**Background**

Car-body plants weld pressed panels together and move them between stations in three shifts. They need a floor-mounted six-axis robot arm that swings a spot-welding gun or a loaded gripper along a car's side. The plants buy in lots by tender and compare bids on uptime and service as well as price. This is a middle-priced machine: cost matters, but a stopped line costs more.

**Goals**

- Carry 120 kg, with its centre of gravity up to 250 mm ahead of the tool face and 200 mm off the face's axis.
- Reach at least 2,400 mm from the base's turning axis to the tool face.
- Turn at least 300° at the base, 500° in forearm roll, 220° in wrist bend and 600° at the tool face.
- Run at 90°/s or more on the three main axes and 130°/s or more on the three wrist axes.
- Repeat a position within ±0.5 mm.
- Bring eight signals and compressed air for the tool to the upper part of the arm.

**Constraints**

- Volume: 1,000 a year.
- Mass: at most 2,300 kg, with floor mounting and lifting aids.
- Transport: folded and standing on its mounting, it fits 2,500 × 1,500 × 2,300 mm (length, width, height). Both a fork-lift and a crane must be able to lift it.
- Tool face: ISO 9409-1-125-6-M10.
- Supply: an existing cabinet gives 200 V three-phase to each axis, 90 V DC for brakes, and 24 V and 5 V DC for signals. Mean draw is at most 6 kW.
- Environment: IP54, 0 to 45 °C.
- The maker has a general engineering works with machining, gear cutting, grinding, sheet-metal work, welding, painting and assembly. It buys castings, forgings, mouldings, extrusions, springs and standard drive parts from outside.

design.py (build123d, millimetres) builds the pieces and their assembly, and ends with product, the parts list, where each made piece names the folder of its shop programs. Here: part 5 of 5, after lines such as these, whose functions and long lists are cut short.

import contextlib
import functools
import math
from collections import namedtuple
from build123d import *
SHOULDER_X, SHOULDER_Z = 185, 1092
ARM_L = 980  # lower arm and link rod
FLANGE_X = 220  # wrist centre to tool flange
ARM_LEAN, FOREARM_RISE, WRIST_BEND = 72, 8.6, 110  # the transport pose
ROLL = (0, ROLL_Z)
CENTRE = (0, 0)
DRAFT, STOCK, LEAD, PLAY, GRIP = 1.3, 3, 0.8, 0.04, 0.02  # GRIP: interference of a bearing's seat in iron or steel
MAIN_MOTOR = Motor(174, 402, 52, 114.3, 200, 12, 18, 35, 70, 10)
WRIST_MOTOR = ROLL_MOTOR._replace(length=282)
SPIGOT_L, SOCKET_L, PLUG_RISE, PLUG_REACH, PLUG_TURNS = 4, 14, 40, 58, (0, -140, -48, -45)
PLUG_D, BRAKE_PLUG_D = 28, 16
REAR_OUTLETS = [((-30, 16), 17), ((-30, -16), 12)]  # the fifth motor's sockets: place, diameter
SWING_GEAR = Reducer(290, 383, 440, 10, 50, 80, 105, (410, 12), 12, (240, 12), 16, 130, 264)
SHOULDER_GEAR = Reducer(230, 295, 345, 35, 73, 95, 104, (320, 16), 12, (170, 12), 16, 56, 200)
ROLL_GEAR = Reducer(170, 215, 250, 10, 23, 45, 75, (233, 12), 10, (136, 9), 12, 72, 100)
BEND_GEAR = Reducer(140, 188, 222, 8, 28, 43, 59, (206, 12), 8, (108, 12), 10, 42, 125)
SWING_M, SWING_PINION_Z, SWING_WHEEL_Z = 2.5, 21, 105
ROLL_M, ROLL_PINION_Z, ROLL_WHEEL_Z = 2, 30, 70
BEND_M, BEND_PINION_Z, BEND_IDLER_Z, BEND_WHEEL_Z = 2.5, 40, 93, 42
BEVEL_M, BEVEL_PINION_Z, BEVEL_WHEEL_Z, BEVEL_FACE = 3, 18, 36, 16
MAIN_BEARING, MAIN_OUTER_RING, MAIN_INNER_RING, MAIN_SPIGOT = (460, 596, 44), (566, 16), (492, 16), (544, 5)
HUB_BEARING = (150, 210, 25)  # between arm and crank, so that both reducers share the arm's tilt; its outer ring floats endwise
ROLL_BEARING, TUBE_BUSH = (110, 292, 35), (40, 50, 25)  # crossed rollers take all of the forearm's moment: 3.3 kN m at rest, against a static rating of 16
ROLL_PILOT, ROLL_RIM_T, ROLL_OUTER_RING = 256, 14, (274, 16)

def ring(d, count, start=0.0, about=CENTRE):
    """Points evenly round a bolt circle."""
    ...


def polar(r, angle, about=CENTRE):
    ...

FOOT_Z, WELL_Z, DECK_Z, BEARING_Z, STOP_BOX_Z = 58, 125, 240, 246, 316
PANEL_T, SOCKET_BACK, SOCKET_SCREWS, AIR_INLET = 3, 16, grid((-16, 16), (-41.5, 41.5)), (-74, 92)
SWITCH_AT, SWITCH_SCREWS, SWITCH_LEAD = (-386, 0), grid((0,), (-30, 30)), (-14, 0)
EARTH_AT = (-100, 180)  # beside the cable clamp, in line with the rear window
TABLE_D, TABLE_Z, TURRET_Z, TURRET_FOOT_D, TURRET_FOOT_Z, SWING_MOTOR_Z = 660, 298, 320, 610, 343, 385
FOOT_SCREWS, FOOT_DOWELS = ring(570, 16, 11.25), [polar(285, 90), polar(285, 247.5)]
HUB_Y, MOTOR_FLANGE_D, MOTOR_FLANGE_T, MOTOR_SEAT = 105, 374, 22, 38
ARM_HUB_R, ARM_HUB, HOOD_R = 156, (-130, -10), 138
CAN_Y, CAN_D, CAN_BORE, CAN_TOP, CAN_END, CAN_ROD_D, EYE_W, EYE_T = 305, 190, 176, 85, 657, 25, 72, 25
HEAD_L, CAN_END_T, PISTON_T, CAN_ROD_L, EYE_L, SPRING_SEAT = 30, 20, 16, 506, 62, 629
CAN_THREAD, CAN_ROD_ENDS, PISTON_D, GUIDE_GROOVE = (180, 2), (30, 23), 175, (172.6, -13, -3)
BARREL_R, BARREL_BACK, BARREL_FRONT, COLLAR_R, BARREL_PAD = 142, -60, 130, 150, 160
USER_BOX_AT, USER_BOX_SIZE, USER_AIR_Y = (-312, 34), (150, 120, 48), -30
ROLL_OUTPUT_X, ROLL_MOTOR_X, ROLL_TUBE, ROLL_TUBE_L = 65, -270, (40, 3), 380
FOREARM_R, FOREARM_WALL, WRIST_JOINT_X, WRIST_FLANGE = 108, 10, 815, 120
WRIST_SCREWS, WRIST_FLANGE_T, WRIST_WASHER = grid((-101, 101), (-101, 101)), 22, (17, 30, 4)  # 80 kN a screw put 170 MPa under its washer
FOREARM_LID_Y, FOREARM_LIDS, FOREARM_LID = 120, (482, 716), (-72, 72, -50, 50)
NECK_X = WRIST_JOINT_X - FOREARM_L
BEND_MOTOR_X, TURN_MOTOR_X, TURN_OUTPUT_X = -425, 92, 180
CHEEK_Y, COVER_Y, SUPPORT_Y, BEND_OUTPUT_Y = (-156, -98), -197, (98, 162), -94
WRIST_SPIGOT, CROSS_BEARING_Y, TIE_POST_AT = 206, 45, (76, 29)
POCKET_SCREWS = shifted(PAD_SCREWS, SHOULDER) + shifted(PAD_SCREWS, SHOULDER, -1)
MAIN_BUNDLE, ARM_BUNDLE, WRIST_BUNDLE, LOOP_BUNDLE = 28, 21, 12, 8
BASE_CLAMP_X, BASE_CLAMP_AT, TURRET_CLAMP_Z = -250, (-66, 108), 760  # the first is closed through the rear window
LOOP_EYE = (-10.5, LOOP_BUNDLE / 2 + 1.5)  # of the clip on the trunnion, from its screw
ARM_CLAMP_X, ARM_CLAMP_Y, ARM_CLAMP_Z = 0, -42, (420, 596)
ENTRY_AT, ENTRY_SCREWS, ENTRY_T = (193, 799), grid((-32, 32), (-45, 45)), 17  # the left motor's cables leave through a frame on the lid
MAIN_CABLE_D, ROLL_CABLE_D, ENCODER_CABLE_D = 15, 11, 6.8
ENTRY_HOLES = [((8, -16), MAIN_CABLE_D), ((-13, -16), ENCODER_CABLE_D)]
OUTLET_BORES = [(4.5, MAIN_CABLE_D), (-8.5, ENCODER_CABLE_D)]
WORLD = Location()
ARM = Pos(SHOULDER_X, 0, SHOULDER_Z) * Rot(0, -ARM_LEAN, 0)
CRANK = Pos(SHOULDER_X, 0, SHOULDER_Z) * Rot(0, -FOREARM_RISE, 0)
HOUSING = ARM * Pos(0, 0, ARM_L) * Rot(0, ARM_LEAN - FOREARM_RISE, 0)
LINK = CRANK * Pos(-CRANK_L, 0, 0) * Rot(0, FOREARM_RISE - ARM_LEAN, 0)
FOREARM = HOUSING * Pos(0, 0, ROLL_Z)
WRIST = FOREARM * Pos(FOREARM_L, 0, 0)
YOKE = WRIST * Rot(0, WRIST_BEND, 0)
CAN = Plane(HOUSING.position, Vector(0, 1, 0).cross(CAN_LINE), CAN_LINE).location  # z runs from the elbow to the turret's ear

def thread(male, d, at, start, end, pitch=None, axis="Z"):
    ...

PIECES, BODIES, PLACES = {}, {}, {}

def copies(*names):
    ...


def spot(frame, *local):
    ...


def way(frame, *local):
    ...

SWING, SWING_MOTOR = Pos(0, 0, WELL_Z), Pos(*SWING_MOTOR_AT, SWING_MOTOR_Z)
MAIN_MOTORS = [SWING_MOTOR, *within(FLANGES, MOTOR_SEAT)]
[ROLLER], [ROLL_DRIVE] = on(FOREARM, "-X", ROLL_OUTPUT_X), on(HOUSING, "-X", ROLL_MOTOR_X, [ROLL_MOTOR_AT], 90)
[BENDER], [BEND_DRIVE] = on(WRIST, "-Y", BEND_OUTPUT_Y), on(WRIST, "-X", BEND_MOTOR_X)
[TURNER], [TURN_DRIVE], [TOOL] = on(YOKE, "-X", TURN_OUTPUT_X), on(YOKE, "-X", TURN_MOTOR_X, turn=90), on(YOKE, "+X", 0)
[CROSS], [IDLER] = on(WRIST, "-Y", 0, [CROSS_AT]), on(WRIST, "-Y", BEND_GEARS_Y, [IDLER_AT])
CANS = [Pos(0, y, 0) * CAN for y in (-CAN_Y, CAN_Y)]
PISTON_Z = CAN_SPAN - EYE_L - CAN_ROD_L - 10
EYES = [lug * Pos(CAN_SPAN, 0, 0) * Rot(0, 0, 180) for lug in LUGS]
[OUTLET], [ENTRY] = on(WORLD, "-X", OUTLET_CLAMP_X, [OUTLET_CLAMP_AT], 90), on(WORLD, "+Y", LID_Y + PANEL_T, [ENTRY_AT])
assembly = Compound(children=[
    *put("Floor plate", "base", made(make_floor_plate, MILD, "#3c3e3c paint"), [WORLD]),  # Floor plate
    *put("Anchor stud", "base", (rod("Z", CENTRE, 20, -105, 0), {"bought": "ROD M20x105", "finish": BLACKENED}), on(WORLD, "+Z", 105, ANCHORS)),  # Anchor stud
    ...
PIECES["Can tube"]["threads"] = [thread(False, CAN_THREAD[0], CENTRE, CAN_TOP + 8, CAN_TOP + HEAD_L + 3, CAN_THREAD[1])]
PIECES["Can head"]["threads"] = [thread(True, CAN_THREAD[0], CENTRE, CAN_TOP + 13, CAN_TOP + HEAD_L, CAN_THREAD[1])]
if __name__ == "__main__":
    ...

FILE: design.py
    PIECES["Can rod"]["threads"] = [thread(True, 16, CENTRE, -PISTON_T - CAN_ROD_ENDS[0], -5), thread(True, 16, CENTRE, CAN_ROD_L + 5, CAN_ROD_L + CAN_ROD_ENDS[1])]
    PIECES["Rod eye"]["threads"] = [thread(False, 16, CENTRE, EYE_L, EYE_L - 26, axis="X")]

    def hinge(name, parent, child, frame, axis=(0, 0, 1), **more):
        return {"name": name, "type": "hinge", "on": parent, "moves": child, "at": spot(frame, 0, 0, 0), "axis": way(frame, *axis), **more}

    def geared(follows, drive, ratio, follower, driver, **more):
        return {"follows": follows, "drive": drive, "ratio": ratio, "between": [follower, driver], **more}

    def step(*names, come, travel):
        return {"put": [copy for name in names for copy in ([name] if name[0] == "@" else copies(name))], "from": list(come), "travel": travel}

    def sideways(name, travel, ways):
        """Copies that are brought in from the side before they are driven home."""
        return [{"put": [copy], "path": [way(PLACES[copy], 0, 0, travel), list(side)]} for copy, side in zip(copies(name), ways)]

    def slid(shims, travel, veer=0):
        """Half shims that are pushed in under their flange."""
        return [{"put": [copy], "path": [way(PLACES[copy], 25, 0, 0), way(PLACES[copy], *polar(travel, veer), 0)]} for copy in shims]

    def fit(*names, travel=None, back=False):
        """Steps that bring each copy in along its own axis."""
        steps = []
        for name in names:
            ways = {}
            for copy in copies(name) if isinstance(name, str) else name:
                ways.setdefault(tuple(round(v, 6) + 0.0 for v in way(PLACES[copy], 0, 0, -1 if back else 1)), []).append(copy)
            for come, group in ways.items():
                standard = PIECES[group[0].rpartition("-")[0]].get("bought", "")
                steps.append(step(*group, come=come, travel=travel or (int(standard.rpartition("x")[2]) + 2 if standard.startswith(("ISO4762", "ISO4017")) else 30)))
        return steps

    def unit(name, number=1):
        """All parts of one bought motor, reducer or bearing."""
        return copies(*[f"{name} {part}-{number}" for part in ("case", "encoder cap", "rotor", "carrier", "input", "inner ring", "outer ring")])

    def geared_stage(name, number=1):
        """A reducer without its input gear, which is delivered loose."""
        return unit(name, number)[:2]

    def group(name, first, *steps):
        return {"group": name, "steps": [{"put": copies(*first)}, *steps]}

    UP, RIGHT, LEFT = (0, 0, 1), (0, -1, 0), (0, 1, 0)
    AHEAD, BEHIND = way(HOUSING, 1, 0, 0), way(HOUSING, -1, 0, 0)
    OUT, IN, DOWN_CAN, UP_CAN = way(YOKE, 1, 0, 0), way(YOKE, -1, 0, 0), way(CAN, 0, 0, 1), way(CAN, 0, 0, -1)
    SIDES = ((1, "right", RIGHT), (2, "left", LEFT))
    main_screws, wrist_screws, arm_screws = copies("Main motor screw"), copies("Wrist motor screw"), copies("Arm clamp screw")

    order = [  # cup and cone of a tapered roller bearing go in as one, and the filling with grease has no step
        {"put": copies("Anchor stud")}, step("Floor plate", come=UP, travel=120), *fit("Locating block"), *fit("Anchor washer", "Anchor nut", travel=90), *fit("Jack nut", "Jack screw"),
        group("base", ["Base"], *fit("Swing output O-ring", travel=220), step(*unit("Swing reducer"), come=UP, travel=220), *fit("Swing carrier screw", "Swing tube O-ring"), *fit("Swing tube", travel=330, back=True),
              *fit("Swing tube screw", "Swing tube bushing", "Drain plug", "Well plug", "Outlet plug"), *fit("Swing buffer", travel=170), *fit("Skirt seal", back=True)),
        step("@base", come=UP, travel=150), *fit("Base screw", "Eye bolt"), *fit("Swing wheel", travel=130), *fit("Swing wheel screw, thread lock"),
        step(*unit("Main bearing"), come=UP, travel=130), *fit("Main bearing screw"),
        group("table", ["Table"], *fit("Foot dowel")), step("@table", come=UP, travel=180),  # its dowels are pressed in on the bench, with an anvil under the rim
        *fit("Table screw", "Swing case screw", "Table plug", "Swing seal"), step("Swing dog", come=(1, 0, 0), travel=80), *fit("Dog screw"), *fit("Dog dowel", travel=55), *fit("Switch cam", "Cam screw"),
        *fit("Turret", travel=100), *sideways("Foot screw", 42, [(x / 2, y / 2, 0) for x, y in FOOT_SCREWS]),
        *fit("Swing nipple", "Arm buffer-1", "Back buffer", "Crank buffer"), *fit("Ear pin", travel=60), *fit("Ear pin screw"),
        group("crank", ["Crank"], step(*unit("Hub bearing"), come=RIGHT, travel=40)),
        group("arm and crank", ["Lower arm"], step("@crank", come=LEFT, travel=180), *fit("Hub plug", "Hub outlet plug", "Hub O-ring", travel=50)),
        step("@arm and crank", come=UP, travel=520),  # each hangs in its own sling from one beam
        *[step(*geared_stage("Shoulder reducer", k), come=side, travel=200) for k, _, side in SIDES], *fit("Hub screw"), *fit("Motor flange", travel=100),
        *fit("Motor flange screw", "Grease nipple", "Vent plug", copies("Main motor O-ring")[1:]),  # the reducers are clamped last, once the hub bearing has lined them up
        *[s for k, name, side in SIDES for s in (
            group(f"{name} motor", unit("Shoulder motor", k), *fit(f"Shoulder reducer input-{k}", travel=70, back=True), *fit(f"Shoulder input screw, thread lock-{k}")),
            step(f"@{name} motor", come=side, travel=130))], *fit(main_screws[4:]),
        group("roll hub", ["Roll hub"], *fit("Tube bush", travel=45), *fit("Roll seal")),
        group("elbow", ["Elbow housing"], *[step(*unit("Elbow bearing", k), come=side, travel=50) for k, _, side in SIDES], *fit("Elbow seal"),
              step(*unit("Roll reducer"), come=AHEAD, travel=190), *fit("Roll case screw", "Elbow nipple"),
              *fit("Roll output O-ring", travel=80), step("@roll hub", come=AHEAD, travel=90), step(*unit("Roll bearing"), come=AHEAD, travel=50), *fit("Roll bearing screw")),
        step("@elbow", come=way(ARM, 0.5, 0, 0.866), travel=330), *fit("Elbow stub", travel=130), *slid(copies("Stub shim"), 60), *fit("Stub screw, thread lock"),
        group("link", ["Link rod"], *[step(*unit("Rod bearing", k + end), come=side, travel=50) for k, _, side in SIDES for end in (0, 2)], *fit("Rod seal", "Rod spacer")),
        {"put": ["@link"], "turn": {"at": spot(LINK, 0, 0, 0), "axis": list(RIGHT), "angle": 6}, "path": [way(CRANK, 0, 0, 15), way(CRANK, -300, 0, 146)]},
        *fit("Crank pin", "Tail pin", travel=210), *slid(copies("Pin shim")[:2], 35), *slid(copies("Pin shim")[2:], 60, veer=30), *fit("Rod pin screw, thread lock", "Pin nipple"),
        step("Forearm", come=AHEAD, travel=100), *fit("Roll carrier screw"), *fit("Roll wheel", travel=50), *fit("Roll wheel screw, thread lock"),
        step("Gear cover", come=BEHIND, travel=100), *fit("Gear cover screw", "Gear cover plug", "Roll tube O-ring"),
        group("roll tube", ["Roll tube"], *fit("Roll tube flange", back=True), *fit("Roll tube bushing")), step("@roll tube", come=BEHIND, travel=400), *fit("Roll tube screw"),
        group("adapter", ["Wrist adapter"], *fit("Wrist motor O-ring-3", "Adapter plug")),
        group("bend motor", unit("Bend motor"), *fit("Bevel shim-1", "Bevel pinion", travel=50, back=True), *fit("Bevel washer", "Bevel screw, thread lock")),
        group("cross shaft", ["Cross shaft"], *fit("Bevel shim-2", travel=175, back=True), *fit("Cross key-1"), *fit("Bevel wheel", "Cross spacer", travel=175), *fit("Cross key-2"), *fit("Bend pinion", travel=50),
              step(*unit("Gear bearing", 3), come=RIGHT, travel=20), step(*unit("Gear bearing", 6), come=LEFT, travel=20)),
        group("idler", ["Idler shaft"], *fit("Bend idler", travel=50), step(*unit("Gear bearing", 2), come=RIGHT, travel=20), step(*unit("Gear bearing", 5), come=LEFT, travel=20)),
        group("yoke", ["Wrist yoke"], *fit("Yoke plug")),
        group("bend input", ["Bend reducer input"], *fit("Bend wheel", travel=50), step(*unit("Gear bearing"), come=RIGHT, travel=20), step(*unit("Gear bearing", 4), come=LEFT, travel=20)),
        group("turn motor", unit("Turn motor"), *fit("Turn reducer input", travel=50, back=True), *fit("Turn input screw, thread lock")),
        group("support cover", ["Support cover"], step("Cover liner", come=RIGHT, travel=30)),
        group("wrist", ["Wrist fork"], *fit("Wrist dowel", "Wrist pin", "Fork plug"), *fit("Tie post", "Wrist motor O-ring-2", travel=130), step("@bend motor", come=BEHIND, travel=200), *fit(wrist_screws[4:]),
              step(*geared_stage("Bend reducer"), come=RIGHT, travel=90), *fit("Bend case screw", "Bend output O-ring"), step("@yoke", come=LEFT, travel=60), *fit("Bend carrier screw"),
              step(*unit("Trunnion bearing"), come=LEFT, travel=30), *fit("Wave washer", travel=230),
              step("@cross shaft", come=RIGHT, travel=230), step("@idler", come=RIGHT, travel=60), step("@bend input", come=RIGHT, travel=90),
              *fit("Cheek gasket", travel=50), step("Cheek cover", come=RIGHT, travel=50), *fit("Cheek screw", "Wrist plug", "Yoke dowel"),
              step("@adapter", come=OUT, travel=120), step(*geared_stage("Turn reducer"), come=OUT, travel=60), *fit("Turn case screw"),
              step("@turn motor", come=IN, travel=330), *fit("Turn motor screw", travel=330), *fit("Turn output O-ring", "Tool flange", travel=50), *fit("Tool flange screw", "Flange plug"),
              step("Support cheek", come=LEFT, travel=60), *fit("Support screw"), step("Cheek liner", come=LEFT, travel=50), *fit("Loop post"),
              *fit("Trunnion grommet", "Loop clip", "Loop screw, thread lock", "Support gasket"),  # on the motor's leads, laid in the open cheek
              step("@support cover", come=LEFT, travel=30), *fit("Support cover screw", "Support plug")),
        group("gun adapter", ["Gun adapter"], *fit("Centring ring", back=True)),
        step("@wrist", come=AHEAD, travel=220), *sideways("Wrist washer", 2, [way(WRIST, 0, *at) for at in WRIST_SCREWS]),
        *sideways("Wrist screw, thread lock", 57, [way(WRIST, 0, *at) for at in WRIST_SCREWS]), *fit("Tool dowel"), step("@gun adapter", come=OUT, travel=30), *fit("Adapter screw", travel=60),
        *[s for k, name, side in SIDES for s in (  # a press holds the springs while the head is screwed in, and a jack draws the can out to its pins
            group(f"{name} head", [f"Can head-{k}"], step(f"Can lug-{k}", come=UP_CAN, travel=20)),
            group(f"{name} piston", [f"Can rod-{k}"], *[step(f"{part}-{k}", come=UP_CAN, travel=60) for part in ("Piston", "Piston nut, thread lock")], {"put": [f"Guide ring-{k}"], "in_place": "wound"}),
            group(f"{name} balancer", [f"Can tube-{k}"], *[step(f"{part}-{k}", come=DOWN_CAN, travel=50) for part in ("Can end", "Rod bush")],
                  *[step(f"{part}-{k}", come=UP_CAN, travel=560) for part in ("Outer spring", "Inner spring")], step(f"@{name} piston", come=UP_CAN, travel=820), step(f"@{name} head", come=UP_CAN, travel=40),
                  step(f"Rod eye-{k}", come=DOWN_CAN, travel=40), *[step(*unit("Eye bearing", k + end), come=side, travel=40) for end in (0, 2)]),
            step(f"@{name} balancer", come=side, travel=60))],
        *fit("Eye washer", "Eye screw, thread lock", "Barrel plug", "Barrel gasket", "Barrel lid", "Barrel lid screw", "User box", "User box screw", "Overtravel switch"), *fit("Switch screw", travel=200), *fit("Battery box", travel=70), *fit("Battery box screw"),
        # The harness is laid with every clamp open. The first and the fourth motor, which cover two of the clamps, go on once these are shut
        *fit("Swing tube grommet"), *fit("Main cable clamp", "Earth washer", travel=200), *fit("Twin cable clamp", "Wrist cable clamp", "Arm cable clamp-3", travel=40),
        *[{"put": [copy], "path": [way(ARM, -47, 0, 0), way(ARM, 0, 0, ARM_CLAMP_Z[0] - ARM_CLAMP_Z[1]), way(ARM, -600, 0, 0)]}  # the arm is raised to drive these two screws
          for copy in ["Arm cable clamp-2", *arm_screws[2:4]]], *fit("Arm cable clamp-1", arm_screws[:2], travel=600),
        *fit("Main clamp screw", arm_screws[4:], "Wrist clamp screw", "Earth screw", "Main motor O-ring-1", "Wrist motor O-ring-1"),
        group("swing pinion", ["Swing pinion"], step(*unit("Swing pinion bearing"), come=UP, travel=80)),
        group("swing motor", unit("Swing motor"), step("@swing pinion", come=(0, 0, -1), travel=70), *fit("Swing pinion screw, thread lock")),
        {"put": ["@swing motor"], "path": [[0, 0, 160], [-40, -30, 0], [0, -400, 0]]},
        *[{"put": [copy], "path": [[0, 0, 200], [0, 5 * y, 0]]} for copy, (_, y) in zip(main_screws, ring(MAIN_MOTOR.circle, 4, 45))],
        group("roll pinion", ["Roll pinion"], step(*unit("Roll pinion bearing"), come=BEHIND, travel=100)),
        group("roll motor", unit("Roll motor"), step("@roll pinion", come=AHEAD, travel=50), *fit("Roll pinion screw, thread lock")), step("@roll motor", come=BEHIND, travel=180), *fit(wrist_screws[:4]),
        *fit("Side gasket"), *fit("Rear gasket", back=True),
        group("side panel", ["Side panel"], *fit("Air inlet", "Air inlet nut")), step("@side panel", come=RIGHT, travel=200), *fit("Rear panel", back=True), *fit("Panel screw"), *fit("Power socket", "Wrist socket", "Encoder socket", "Panel socket", "Socket screw", travel=200),
        *fit("Motor plug", "Brake plug", travel=14),
        *fit("Arm cover", travel=14, back=True), *fit(copies("Arm buffer")[1:], travel=16),
        *fit("Arm cover screw", "Turret lid"), *fit("Entry lid", back=True), *fit("Turret lid screw", "Cable entry", "Entry screw", "Cable guard", "Guard screw", "Lid gasket", "Forearm lid", "Wrist lid", "Forearm lid screw"),
        *[s for k, name, side in SIDES for s in (
            group(f"{name} pocket", [f"Pocket tube-{k}"], *[step(*copies(part)[2 * k - 2:2 * k], come=[-v for v in side], travel=30) for part in ("Pocket arm", "Pocket sole", "Pocket foot")]),
            step(f"@{name} pocket", come=side, travel=40))],
        *sideways("Pocket screw", 47, [(2 * (x - SHOULDER_X), 0, 0) for x, _ in POCKET_SCREWS * 2])]

    pressed = [("Swing seal-1", "Table-1"), ("Roll seal-1", "Roll hub-1"), ("Bend idler-1", "Idler shaft-1"), ("Hub bearing inner ring-1", "Crank-1"), ("Centring ring-1", "Gun adapter-1"),
               *[(copy, f"{tube}-1") for tube in ("Swing tube", "Roll tube") for copy in copies(f"{tube} bushing")], ("Tube bush-1", "Roll hub-1"), ("Swing tube grommet-1", "Swing tube-1"), ("Trunnion grommet-1", "Wrist yoke-1"),
               *[(f"{pinion} bearing inner ring-1", f"{pinion}-1") for pinion in ("Swing pinion", "Roll pinion")], *[(copy, host) for copy in copies("Dog dowel") for host in ("Table-1", "Swing dog-1")],
               ("Tool dowel-1", "Tool flange-1"), ("Trunnion bearing inner ring-1", "Wrist yoke-1"), ("Wrist pin-1", "Wrist fork-1"),
               *zip(copies("Foot dowel"), ["Table-1"] * 2), *zip(copies("Wrist dowel", "Yoke dowel"), ["Wrist fork-1"] * 4 + ["Wrist yoke-1"] * 2),
               *[(copy, "Link rod-1") for copy in copies("Rod bearing outer ring", "Rod seal")], *[(copy, "Elbow housing-1") for copy in copies("Elbow bearing outer ring", "Elbow seal")],
               *zip(copies("Rod bush"), copies("Can end")), *zip(copies("Eye bearing outer ring"), copies("Can lug", "Rod eye")),
               *zip(copies("Gear bearing inner ring"), ["Bend reducer input-1", "Idler shaft-1", "Cross shaft-1"] * 2)]
    welded = [("Roll tube flange-1", "Roll tube-1"), *[(block, "Floor plate-1") for block in copies("Locating block")], *zip(copies("Can end"), copies("Can tube")), *zip(copies("Can lug"), copies("Can head")),
              *zip(copies("Pocket arm", "Pocket sole"), sorted(copies("Pocket tube") * 2) * 2), *zip(copies("Pocket arm", "Pocket sole"), copies("Pocket foot") * 2),
              *zip(copies("Pocket arm"), copies("Pocket sole"))]  # MAG fillets, 6 in the throat on the pockets; TIG on the stainless tube
    glued = [("Skirt seal-1", "Base-1"), ("Cheek liner-1", "Support cheek-1"), ("Cover liner-1", "Support cover-1")]

    # Supply rails, all from the controller's cabinet, which holds the amplifiers, the brake outputs and the two-channel stop circuit:
    #   200 V three-phase from one amplifier an axis: 22 A on 6 mm2 (axes 1 to 3), 11 A on 2.5 mm2 (axis 4), 7 A on 1 mm2 (axes 5 and 6);
    #     these give the rated joint torques at 1.1 N m/A and 80% efficiency, and set the amplifiers' overload trips
    #   90 V DC to the spring brakes, 0.5 A each; a stop cuts this rail and the amplifiers' contactor
    #   5 V to the serial encoders, 0.3 A each, which also report the motors' temperature; 6 V from the battery box keeps their count
    #   24 V to the overtravel switch of axis 1, whose two outputs go to the stop circuit
    #   24 V, 2 A, eight signals, the tool-breakage input and air go from the side panel to the user box
    #   earth goes to each motor's frame, to the user box, and from the power socket's frame contact to a screw of its own in the base
    # Through the joints the motors' wires are fine-stranded singles, loose in their sleeves, which bear 930 degrees a metre or more, and the encoders' pairs bear 450;
    # axis 1 twists them by 270 a metre and axis 4 by 370, and axis 5 only bends them, in a loop round its trunnion
    def plug_end(copy, socket, by, size=1):
        contacts = {"amps": 30, "mm2": 6} if by == "M23 6" else {}
        return {**contacts, "on": socket, "drawn": copy, "by": by, "at": spot(PLACES[copy], PLUG_REACH * size, 0, PLUG_RISE * size), "out": way(PLACES[copy], 1, 0, 0), "keyed": "insert keyed by axis"}

    def socket_end(copy, panel, pins, **contacts):
        return {**contacts, "on": panel, "drawn": copy, "by": f"heavy-duty {pins}", "at": spot(PLACES[copy], 0, 0, -SOCKET_BACK), "out": way(PLACES[copy], 0, 0, -1), "keyed": "coding pins"}

    def end(copy, by, at, out):
        return {"on": copy, "by": by, "at": spot(PLACES[copy], *at), "out": way(PLACES[copy], *out)}

    def clamp(copy, bundle, x=0):
        return {"by": copy, "at": spot(PLACES[copy], x, 0, bundle / 2 + 6), "along": way(PLACES[copy], 0, 1, 0), "after": copy}

    def inline(by, z, out, mates):
        """Half of a plug pair that lies beside the fifth motor, behind the forearm's front lid."""
        return {"body": "forearm", "by": by, "at": spot(FOREARM, FOREARM_LIDS[1], 79, z), "out": way(FOREARM, out, 0, 0), "mates": mates}

    def fork(frame, at, along):
        return {"at": spot(frame, *at), "along": way(frame, *along)}

    def tied(*via):
        return {"via": list(via), "cover": "ties"}

    def braided(*via):
        return {"via": list(via), "cover": "braid"}

    def sleeved(*via):
        return {"via": list(via), "cover": "sleeve"}

    def led(frame, *points):
        return [spot(frame, *p) for p in points]

    def cable(kind, start, to, first, cores, axis="", to_pin=1):
        return {"kind": kind, "from": start, "to": to, "cores": [[f"{net}{axis}", str(first + k), str(to_pin + k), colour, amps] for k, (net, colour, amps) in enumerate(cores)]}

    def singles(size, start, to, first, cores, axis, to_pin=1):
        return [[f"{net}{axis}", f"{start}.{first + k}", f"{to}.{to_pin + k}", f"{size} mm2 PTFE flex {colour}", amps] for k, (net, colour, amps) in enumerate(cores)]

    phases = lambda amps: [("U", "brown", amps), ("V", "black", amps), ("W", "grey", amps), ("PE", "green-yellow", 0)]
    brake = [("BK", "red", 0.5), ("BKC", "blue", 0.5)]
    supply = [("5V_", "orange", 0.3), ("0V_", "violet", 0.3)]
    encoder = [("SD", "white", 0.02), ("SDN", "brown", 0.02), ("REQ", "green", 0.02), ("REQN", "yellow", 0.02)]
    signals = [(f"IO{k + 1}", colour, 0.2) for k, colour in enumerate("white brown green yellow grey pink blue red".split())]
    WRIST_PLUGS = (("m", "M17 7", 11), ("e", "M12 8", -11))
    # Every plug outside the castings has a screened cable with a PUR jacket, on which its gland seals and grips. Where each jacket ends: body, frame, place, way to the plug
    JACKETS = {"m1": ("turret", WORLD, (-10, -141, 707), (-1, 0, 0)), "e1": ("turret", WORLD, (-20, -70, 822), (-0.2, -1, 0)), "b1": ("turret", WORLD, (-30, -50, 808), (-0.5, -1, -0.3)),
               "m2": ("turret", WORLD, (-36, -120, 811), RIGHT), "e2": ("turret", WORLD, (-20, -110, 846), (0, -1, -0.2)),
               "m3": ("turret", WORLD, (201, 130, 815), LEFT), "e3": ("turret", WORLD, (180, 130, 815), LEFT),
               "m4": ("elbow housing", HOUSING, (-376, 56, 68), (-0.72, 0.56, 0.4)), "e4": ("elbow housing", HOUSING, (-410, 48, 36), (-0.75, 0.45, 0.5))}
    jacket = lambda plug: f"{plug} jacket" if plug in JACKETS else plug
    backup = [("6V", "red", 0.01), ("0VB", "black", 0.01)]
    named = lambda cores, axis: [(f"{net}{axis}", colour, amps) for net, colour, amps in cores]
    harnesses = [{
        "name": "Arm", "after": "User box-1",
        "ends": {"power": socket_end("Power socket-1", "Rear panel-1", 13, amps=40, mm2=6), "wrist": socket_end("Wrist socket-1", "Rear panel-1", 24, amps=16), "signal": socket_end("Encoder socket-1", "Rear panel-1", 42),
                 "supply": socket_end("Panel socket-1", "Side panel-1", 10), "io": socket_end("Panel socket-2", "Side panel-1", 10), "air": end("Air inlet-1", "fitting", (0, 0, -16), (0, 0, -1)),
                 "battery": end("Battery box-1", "screw", (0, 0, -62), (0, 0, -1)), "limit": end("Overtravel switch-1", "M8 4", (*SWITCH_LEAD, 0), (0, 0, -1)),
                 "earth": {"on": "Earth screw-1", "by": "ring M6", "at": [BASE_CLAMP_X, *EARTH_AT], "out": [0, -1, 0], "row": [-1, 0, 0]},
                 "plus": {"by": "splice", "at": [-262, -170, 140], "along": [0, -1, 0.4]}, "minus": {"by": "splice", "at": [-280, -168, 146], "along": [0, -1, 0.4]},
                 "b1": plug_end("Brake plug-1", "Swing motor case-1", "M12 4", BRAKE_PLUG_D / PLUG_D),
                 **{jacket(plug): {"by": "strip", "body": body, **fork(*place)} for plug, (body, *place) in JACKETS.items()},
                 **{f"{kind}{axis}": plug_end(f"Motor plug-{2 * axis - 1 + k}", motor.format(part), by)
                    for axis, motor in enumerate(("Swing motor {}-1", "Shoulder motor {}-1", "Shoulder motor {}-2", "Roll motor {}-1"), 1) for k, (kind, part, by) in enumerate((("m", "case", "M23 6"), ("e", "encoder cap", "M23 12")))},
                 **{f"{kind}5": end("Bend motor encoder cap-1", by, (*at, WRIST_MOTOR.length + SOCKET_L), UP) for (kind, by, _), (at, _) in zip(WRIST_PLUGS, REAR_OUTLETS)},
                 **{f"{kind}6": inline(by, z, -1, f"Wrist.{kind}") for kind, by, z in WRIST_PLUGS},
                 **{name: end("User box-1", by, (-USER_BOX_SIZE[0] / 2 - SOCKET_L, y, USER_BOX_SIZE[2] / 2), (-1, 0, 0)) for name, by, y in (("user", "M23 12", 0), ("tool air", "fitting", USER_AIR_Y))}},
        "holds": {"base": clamp("Main cable clamp-1", MAIN_BUNDLE), "turret": clamp("Main cable clamp-2", MAIN_BUNDLE), "arm low": clamp("Arm cable clamp-1", ARM_BUNDLE),
                  "arm high": clamp("Arm cable clamp-2", ARM_BUNDLE), "elbow": clamp("Arm cable clamp-3", ARM_BUNDLE), "forearm": clamp("Wrist cable clamp-1", WRIST_BUNDLE),
                  **{f"{kind} outlet": clamp("Twin cable clamp-1", ARM_BUNDLE, x) for kind, (x, _) in zip("me", OUTLET_BORES)},
                  **{f"{kind} entry": {"by": "Cable entry-1", **fork(ENTRY, (*at, ENTRY_T / 2), UP), "after": "Cable entry-1"} for kind, (at, _) in zip("me", ENTRY_HOLES)},
                  "motor": {"by": "tape", "on": "Swing motor case-1", **fork(SWING_MOTOR, (-32, -90, 215), UP), "after": "Brake plug-1"}},  # a heat-proof tie round the motor
        "runs": [tied("power", 275, [-320, -205, 122], "base"), tied("wrist", 225, [-320, -155, 120], "base"), tied("signal", 240, [-365, -105, 110], [-310, -140, 92], "base"),
                 ["supply", 265, [-200, -220, 100], "base"], ["io", 320, [-150, -225, 85], [-240, -165, 80], "base"], ["air", 360, [-110, -220, 66], [-235, -160, 62], "base"],
                 ["power", 260, [-300, -210, 172], "earth"], ["signal", 285, [-345, -55, 160], [-360, -5, 185], [-398, 0, 230], "limit"],
                 ["plus", 115, "base"], ["minus", 115, "base"], ["battery", 495, [-335, 130, 90], [-335, -90, 60], [-295, -135, 72], "base"],
                 sleeved("base", 1075, [-262, 5, 88], [-215, 50, 66], [-140, 50, 60], [-60, 18, 64], [0, 0, 135], [0, 0, 350], [0, -22, 510], [-4, -26, 610], "turret"),
                 sleeved("turret", 285, [10, -40, 812], [30, -110, 790], [34, -140, 730], "m1 jacket"), ["m1 jacket", 90, "m1"],
                 sleeved("turret", 115, "e1 jacket"), ["e1 jacket", 150, [-36, -128, 790], "e1"],
                 sleeved("turret", 95, "b1 jacket"), ["b1 jacket", 300, [-60, -100, 750], [-130, -100, 670], "motor", 135, "b1"],
                 sleeved("turret", 180, [0, -40, 826], "m2 jacket"), ["m2 jacket", 107, "m outlet", 405, "m2"],
                 sleeved("turret", 170, [0, -40, 832], "e2 jacket"), ["e2 jacket", 125, "e outlet", 445, "e2"],
                 sleeved("turret", 345, [30, 20, 856], [120, 40, 830], "m3 jacket"), ["m3 jacket", 127, "m entry", 350, "m3"],
                 sleeved("turret", 335, [30, 20, 856], [120, 40, 830], "e3 jacket"), ["e3 jacket", 128, "e entry", 380, "e3"],
                 sleeved("turret", 985, [20, 10, 860], [110, 40, 880], [200, -15, 870], [150, -85, 880], [50, -80, 915], *led(ARM, (-150, -49, 190), (-70, -49, 230), (-25, -44, 340)), "arm low"),
                 tied("arm low", 180, "arm high"),
                 sleeved("arm high", 739, *led(ARM, (30, -20, 770), (30, 0, 900)), *led(HOUSING, (-100, 0, 10)), "elbow"),
                 sleeved("elbow", 135, "m4 jacket"), ["m4 jacket", 152, "m4"], sleeved("elbow", 140, "e4 jacket"), ["e4 jacket", 185, "e4"],
                 *[["elbow", length, *led(HOUSING, (-380, -30, 15), (x + 10, -80, 90), (x, -135, 85)), to] for to, length, x in (("user", 462, -530), ("tool air", 437, -485))],
                 sleeved("elbow", 1290, *led(HOUSING, (-370, -45, 35), (-405, -82, 120), (-420, -65, 230)), *led(FOREARM, (-370, -15, 4), (-300, 0, 2), (-200, 0, 0), (150, 0, 0)), "forearm"),
                 *[braided("forearm", length, to) for to, length in (("m5", 136), ("e5", 150), ("m6", 280), ("e6", 290))]],
        "wires": [["PE", "power.13", "earth.1", "6 mm2 green-yellow"], ["6V", "battery.1", "plus.1", "AWG22 red", 0.01], ["0VB", "battery.2", "minus.1", "AWG22 black", 0.01],
                  *[wire for axis in (1, 2, 3) for wire in singles(6, "power", jacket(f"m{axis}"), 4 * axis - 3, phases(22), axis)],
                  *[wire for axis, to, pin in ((1, "b1", 1), (2, "m2", 5), (3, "m3", 5)) for wire in singles(0.5, "wrist", jacket(to), 17 + 2 * axis, brake, axis, pin)],
                  *[wire for axis, size, amps in ((4, 2.5, 11), (5, 1, 7), (6, 1, 7))
                    for wire in singles(size, "wrist", jacket(f"m{axis}"), 6 * axis - 23, phases(amps), axis) + singles(0.5, "wrist", jacket(f"m{axis}"), 6 * axis - 19, brake, axis, 5)],
                  *[wire for axis in range(1, 7) for wire in singles(0.5, "signal", jacket(f"e{axis}"), 6 * axis - 5, supply, axis)],
                  *[[net, f"{splice}.1", jacket(f"e{axis}") + f".{pin}", f"AWG24 PTFE flex {colour}", 0.01] for axis in range(1, 7) for net, splice, pin, colour in (("6V", "plus", 7, "red"), ("0VB", "minus", 8, "black"))]],
        "cables": [*[cable("4x0.14 screened robot cable", "signal", jacket(f"e{axis}"), 6 * axis - 3, encoder, axis, 3) for axis in range(1, 7)],
                   *[cable("8x0.25 screened robot cable", f"e{axis} jacket", f"e{axis}", 1, named(supply + encoder, axis) + backup) for axis in range(1, 5)],
                   cable("4x6 screened cable", "m1 jacket", "m1", 1, phases(22), 1), cable("2x0.5 cable", "b1 jacket", "b1", 1, brake, 1),
                   *[{**cable(f"6x{size} screened cable", f"m{axis} jacket", f"m{axis}", 1, phases(amps) + [(net, f"{colour} 0.5 mm2", load) for net, colour, load in brake], axis), "d": d}
                     for axis, size, amps, d in ((2, 6, 22, MAIN_CABLE_D), (3, 6, 22, MAIN_CABLE_D), (4, 2.5, 11, ROLL_CABLE_D))],
                   cable("4x0.25 cable", "signal", "limit", 37, [("24VS", "brown", 0.1), ("0VS", "blue", 0.1), ("OT1", "black", 0.02), ("OT2", "white", 0.02)]),
                   cable("4x0.75 robot cable", "supply", "user", 1, [("24V", "red", 2), ("0V", "blue", 2), ("HBK", "white", 0.1), ("PE", "green-yellow", 0)]),
                   cable("8x0.25 robot cable", "io", "user", 1, signals, to_pin=5), {"kind": "PU hose 8x5", "d": 8, "from": "air", "to": "tool air"}]}, {
        "name": "Wrist", "after": "Loop post-1",
        "ends": {"motor": end("Turn motor encoder cap-1", "lead", (0, -10 - WRIST_MOTOR.frame / 2, WRIST_MOTOR.length - WRIST_MOTOR.cap - 54), (0, 0, -1)), **{kind: inline(by, z, 1, f"Arm.{kind}6") for kind, by, z in WRIST_PLUGS}},
        "holds": {"neck": {"tie": "Tie post-1", **fork(WRIST, (-505, TIE_POST_AT[0], TIE_POST_AT[1] - 10), (1, 0, 0))},
                  **{name: {"by": copy, **fork(PLACES[copy], (0, *LOOP_EYE), (1, 0, 0)), "after": copy} for name, copy in zip(("post", "anchor"), copies("Loop clip"))}},
        "runs": [["m", 80, "neck"], ["e", 100, "neck"], sleeved("post", 155, *led(YOKE, (0, 104, 0), (-28, 74, 0)), "motor"),
                 sleeved("neck", 260, *led(WRIST, (-400, 80, 0), (-340, 102, 0)), "anchor"),
                 sleeved("anchor", 535, *led(WRIST, (-215, 136, 14), (-160, 134, 62), (-90, 134, 66), (-74, 134, 28), (-116, 134, -8), (-112, 134, -56), (-50, 134, -68), (16, 136, -58)), "post")],
        "wires": [*singles(1, "m", "motor", 1, phases(7), 6), *singles(0.5, "m", "motor", 5, brake, 6, 5), *singles(0.5, "e", "motor", 1, supply, 6, 7),
                  ["6V", "e.7", "motor.13", "AWG24 PTFE flex red", 0.01], ["0VB", "e.8", "motor.14", "AWG24 PTFE flex black", 0.01]],
        "cables": [{**cable("2xAWG26 screened PTFE robot cable", "e", "motor", 3 + k, encoder[k:k + 2], 6, 9 + k), "d": 2.8} for k in (0, 2)]}]

    # Large registers: a point on the axis, diameter, band
    registers = {
        "Base": [((0, 0, WELL_Z + 3), SWING_GEAR.output, "H8"), ((0, 0, BEARING_Z - 3), MAIN_SPIGOT[0], "H8")],
        "Table": [((0, 0, WELL_Z + SWING_GEAR.back + 9), SWING_GEAR.body, "H8"), ((0, 0, BEARING_Z + 40), MAIN_BEARING[0] - PLAY, "h8")],
        "Motor flange": [((0, 0, 5), SHOULDER_GEAR.body, "H8")],
        "Lower arm": [((0, -HUB_Y - 9, 0), SHOULDER_GEAR.output, "H8"), ((0, ARM_HUB[1] - 9, 0), HUB_BEARING[1], "H7")],
        "Crank": [((0, HUB_Y + 9, 0), SHOULDER_GEAR.output, "H8"), ((0, ARM_HUB[1] - 9, 0), HUB_BEARING[0] + GRIP, "js7")],
        "Elbow housing": [((x, *ROLL), ROLL_GEAR.body, "H8") for x in (BARREL_BACK + 4, 0)] + [((BARREL_FRONT - 24, *ROLL), ROLL_PILOT, "H8")],
        "Gear cover": [((BARREL_BACK + 3, *ROLL), ROLL_GEAR.body - PLAY, "h8")],
        "Roll hub": [((0, 0, ROLL_OUTPUT_X - 3), ROLL_GEAR.output, "H8")],
        "Forearm": [((BARREL_FRONT - 3, 0, 0), ROLL_BEARING[0] - PLAY, "h8"), ((WRIST_JOINT_X - 4, 0, 0), WRIST_SPIGOT, "H8")],
        "Wrist fork": [((0, CHEEK_Y[1] - 9, 0), BEND_GEAR.body, "H8"), ((NECK_X - 3, 0, 0), WRIST_SPIGOT - PLAY, "h8")],
        "Wrist yoke": [((0, BEND_OUTPUT_Y - 3, 0), BEND_GEAR.output, "H8")]}

    product = {
        "name": "Six-axis parallel-link industrial robot arm, 120 kg",
        "yearly": 1000,
        "pieces": PIECES,
        "bodies": BODIES,
        # The reducers' faces and the screws through them are sealed with flange sealant, the balancers' threads locked
        "joins": [[*pair, "press"] for pair in pressed] + [[*pair, "weld"] for pair in welded] + [[*pair, "glue"] for pair in glued],
        "joints": [
            hinge("swing", "base", "turret", WORLD, range=[-170, 170]),  # the switch trips at 170.6, the dog meets its buffers at 171.5
            hinge("shoulder", "turret", "lower arm", ARM, LEFT, range=[-2, 142]),  # the buffer behind the cheek is met at -3.5, that on the chest at 146
            hinge("crank", "turret", "crank", CRANK, LEFT, range=[-21, 112], after={"shoulder": 112}),  # its buffer is met at -22; the controller also keeps axes 2 and 3 within the elbow's range, so the ends of each need the other to move
            hinge("elbow", "lower arm", "elbow housing", HOUSING, LEFT, range=[-127, 3]),  # the upper buffer on the arm ends it both ways
            hinge("link", "crank", "link rod", LINK, LEFT, range=[-3, 127]),
            hinge("roll", "elbow housing", "forearm", FOREARM * Pos(ROLL_OUTPUT_X, 0, 0), (1, 0, 0), range=[-300, 300]),
            hinge("bend", "forearm", "yoke", WRIST, LEFT, range=[-130 - WRIST_BEND, 130 - WRIST_BEND]),  # for the last degrees the controller turns the gun adapter clear of the fork
            hinge("turn", "yoke", "flange", TOOL * Pos(0, 0, TURN_OUTPUT_X), range=[-360, 360]),
            *[joint for (_, name, _), can in zip(SIDES, CANS) for joint in (
                hinge(f"{name} can", "lower arm", f"{name} can", can, LEFT, range=[-1, 30]),  # both ends of a balancer are ball joints
                {**hinge(f"{name} can rod", f"{name} can", f"{name} can rod", can * Pos(0, 0, CAN_END), range=[-198, 10]), "type": "slide"})],
            hinge("swing input", "turret", "swing input", SWING), hinge("swing rotor", "turret", "swing rotor", SWING_MOTOR),
            hinge("shoulder rotor", "turret", "shoulder rotor", MAIN_MOTORS[1]), hinge("crank rotor", "turret", "crank rotor", MAIN_MOTORS[2]),
            hinge("roll input", "elbow housing", "roll input", ROLLER), hinge("roll rotor", "elbow housing", "roll rotor", ROLL_DRIVE),
            hinge("bend input", "forearm", "bend input", BENDER), hinge("idler", "forearm", "idler", IDLER), hinge("cross shaft", "forearm", "cross shaft", CROSS),
            hinge("bend rotor", "forearm", "bend rotor", BEND_DRIVE), hinge("turn rotor", "yoke", "turn rotor", TURN_DRIVE)],
        "loops": [{"between": ["link rod", "elbow housing"], "at": spot(LINK, 0, 0, ARM_L), "axis": LEFT},
                  *[{"between": [f"{name} can rod", "turret"], "at": spot(eye, 0, 0, 0), "axis": LEFT} for (_, name, _), eye in zip(SIDES, EYES)]],
        "couples": [
            geared("swing input", "swing", -35.6, "Swing reducer input-1", "Swing reducer carrier-1", unit=True),
            geared("swing rotor", "swing input", -SWING_WHEEL_Z / SWING_PINION_Z, "Swing pinion-1", "Swing wheel-1"),
            geared("shoulder rotor", "shoulder", -161, "Shoulder reducer input-1", "Shoulder reducer carrier-1", unit=True),
            geared("crank rotor", "crank", 161, "Shoulder reducer input-2", "Shoulder reducer carrier-2", unit=True),
            geared("roll input", "roll", -36.75, "Roll reducer input-1", "Roll reducer carrier-1", unit=True),
            geared("roll rotor", "roll input", -ROLL_WHEEL_Z / ROLL_PINION_Z, "Roll pinion-1", "Roll wheel-1"),
            geared("bend input", "bend", -57, "Bend reducer input-1", "Bend reducer carrier-1", unit=True),
            geared("idler", "bend input", -BEND_WHEEL_Z / BEND_IDLER_Z, "Bend idler-1", "Bend wheel-1"),
            geared("cross shaft", "idler", -BEND_IDLER_Z / BEND_PINION_Z, "Bend pinion-1", "Bend idler-1"),
            geared("bend rotor", "cross shaft", -BEVEL_WHEEL_Z / BEVEL_PINION_Z, "Bevel pinion-1", "Bevel wheel-1"),
            geared("turn rotor", "turn", -81, "Turn reducer input-1", "Turn reducer carrier-1", unit=True)],
        "springs": [{"copy": f"{spring}-{k}", "from": [f"{name} can rod", spot(can, 0, 0, PISTON_Z)], "to": [f"{name} can", spot(can, 0, 0, SPRING_SEAT)]}
                    for (k, name, _), can in zip(SIDES, CANS) for spring in ("Outer spring", "Inner spring")],
        "drives": [{"joint": joint, "by": [f"{motor} case-{k}", f"{motor} rotor-{k}"], "rated": rated, "peak": peak, "speed": speed, "brake": True} for joint, motor, k, rated, peak, speed in (
            ("swing", "Swing motor", 1, 3136, 7840, 100), ("shoulder", "Shoulder motor", 1, 3136, 7840, 110), ("crank", "Shoulder motor", 2, 3136, 7840, 100),
            ("roll", "Roll motor", 1, 820, 2000, 210), ("bend", "Bend motor", 1, 740, 1900, 148), ("turn", "Turn motor", 1, 412, 1030, 210))],
        "tools": [{"on": "Tool flange-1", "at": spot(TOOL, 0, 0, FLANGE_X), "payload_kg": 120}],
        "harnesses": harnesses,
        "tolerances": {**{piece: {"features": [{"at": list(at), "d": d, "size": size} for at, d, size in rounds]} for piece, rounds in registers.items()},
                       "Turret": {"datums": [[*polar(290, 0), TURRET_Z]],  # both reducer seats are bored from one zero, and placed from the foot
                                  "features": [{"at": [SHOULDER_X, s * (HUB_Y + 55), SHOULDER_Z], "d": SHOULDER_GEAR.body, "size": "H8", "position": 0.12} for s in (1, -1)]},
                       # the dowel holes are reamed through the outer piece at assembly; the programs ream each piece alone
                       "together": [["Table", "Turret"], ["Table", "Swing dog"], ["Wrist fork", "Cheek cover"], ["Wrist fork", "Support cheek"], ["Wrist yoke", "Wrist adapter"]]},
        "order": order,
        "show": [
            {"move": {"shoulder": 62, "crank": 4, "bend": -70}, "seconds": 1.3},
            {"move": {"swing": -50, "shoulder": 98, "crank": 34, "roll": 45, "bend": -45, "turn": 120}, "seconds": 1.3},
            {"move": {"swing": -10, "shoulder": 108, "crank": 26, "roll": 0, "bend": -30, "turn": 0}, "seconds": 0.9},
            {"move": {"swing": 40, "shoulder": 88, "crank": 42, "roll": -90, "bend": -160, "turn": -180}, "seconds": 1.3},
            {"move": {"swing": 0, "shoulder": 0, "crank": 0, "roll": 0, "bend": 0, "turn": 0}, "seconds": 1.7}],
        "stands": False,
        "mounted": ["Floor plate-1", *copies("Anchor stud")],  # the studs go on 170 deep into the concrete
        "spec": {"grams": 2010000, "volts": 200, "watts": 6000, "ip": 54, "celsius": [0, 45],  # 1,600 kg of arm, with 360 of floor plate and 50 of pockets
                 "loads": [{"on": "Tool flange-1", "newtons": 1180, "way": [0, 0, -1]}], "mates": [["Tool flange-1", "PCD 125"]]},
    }
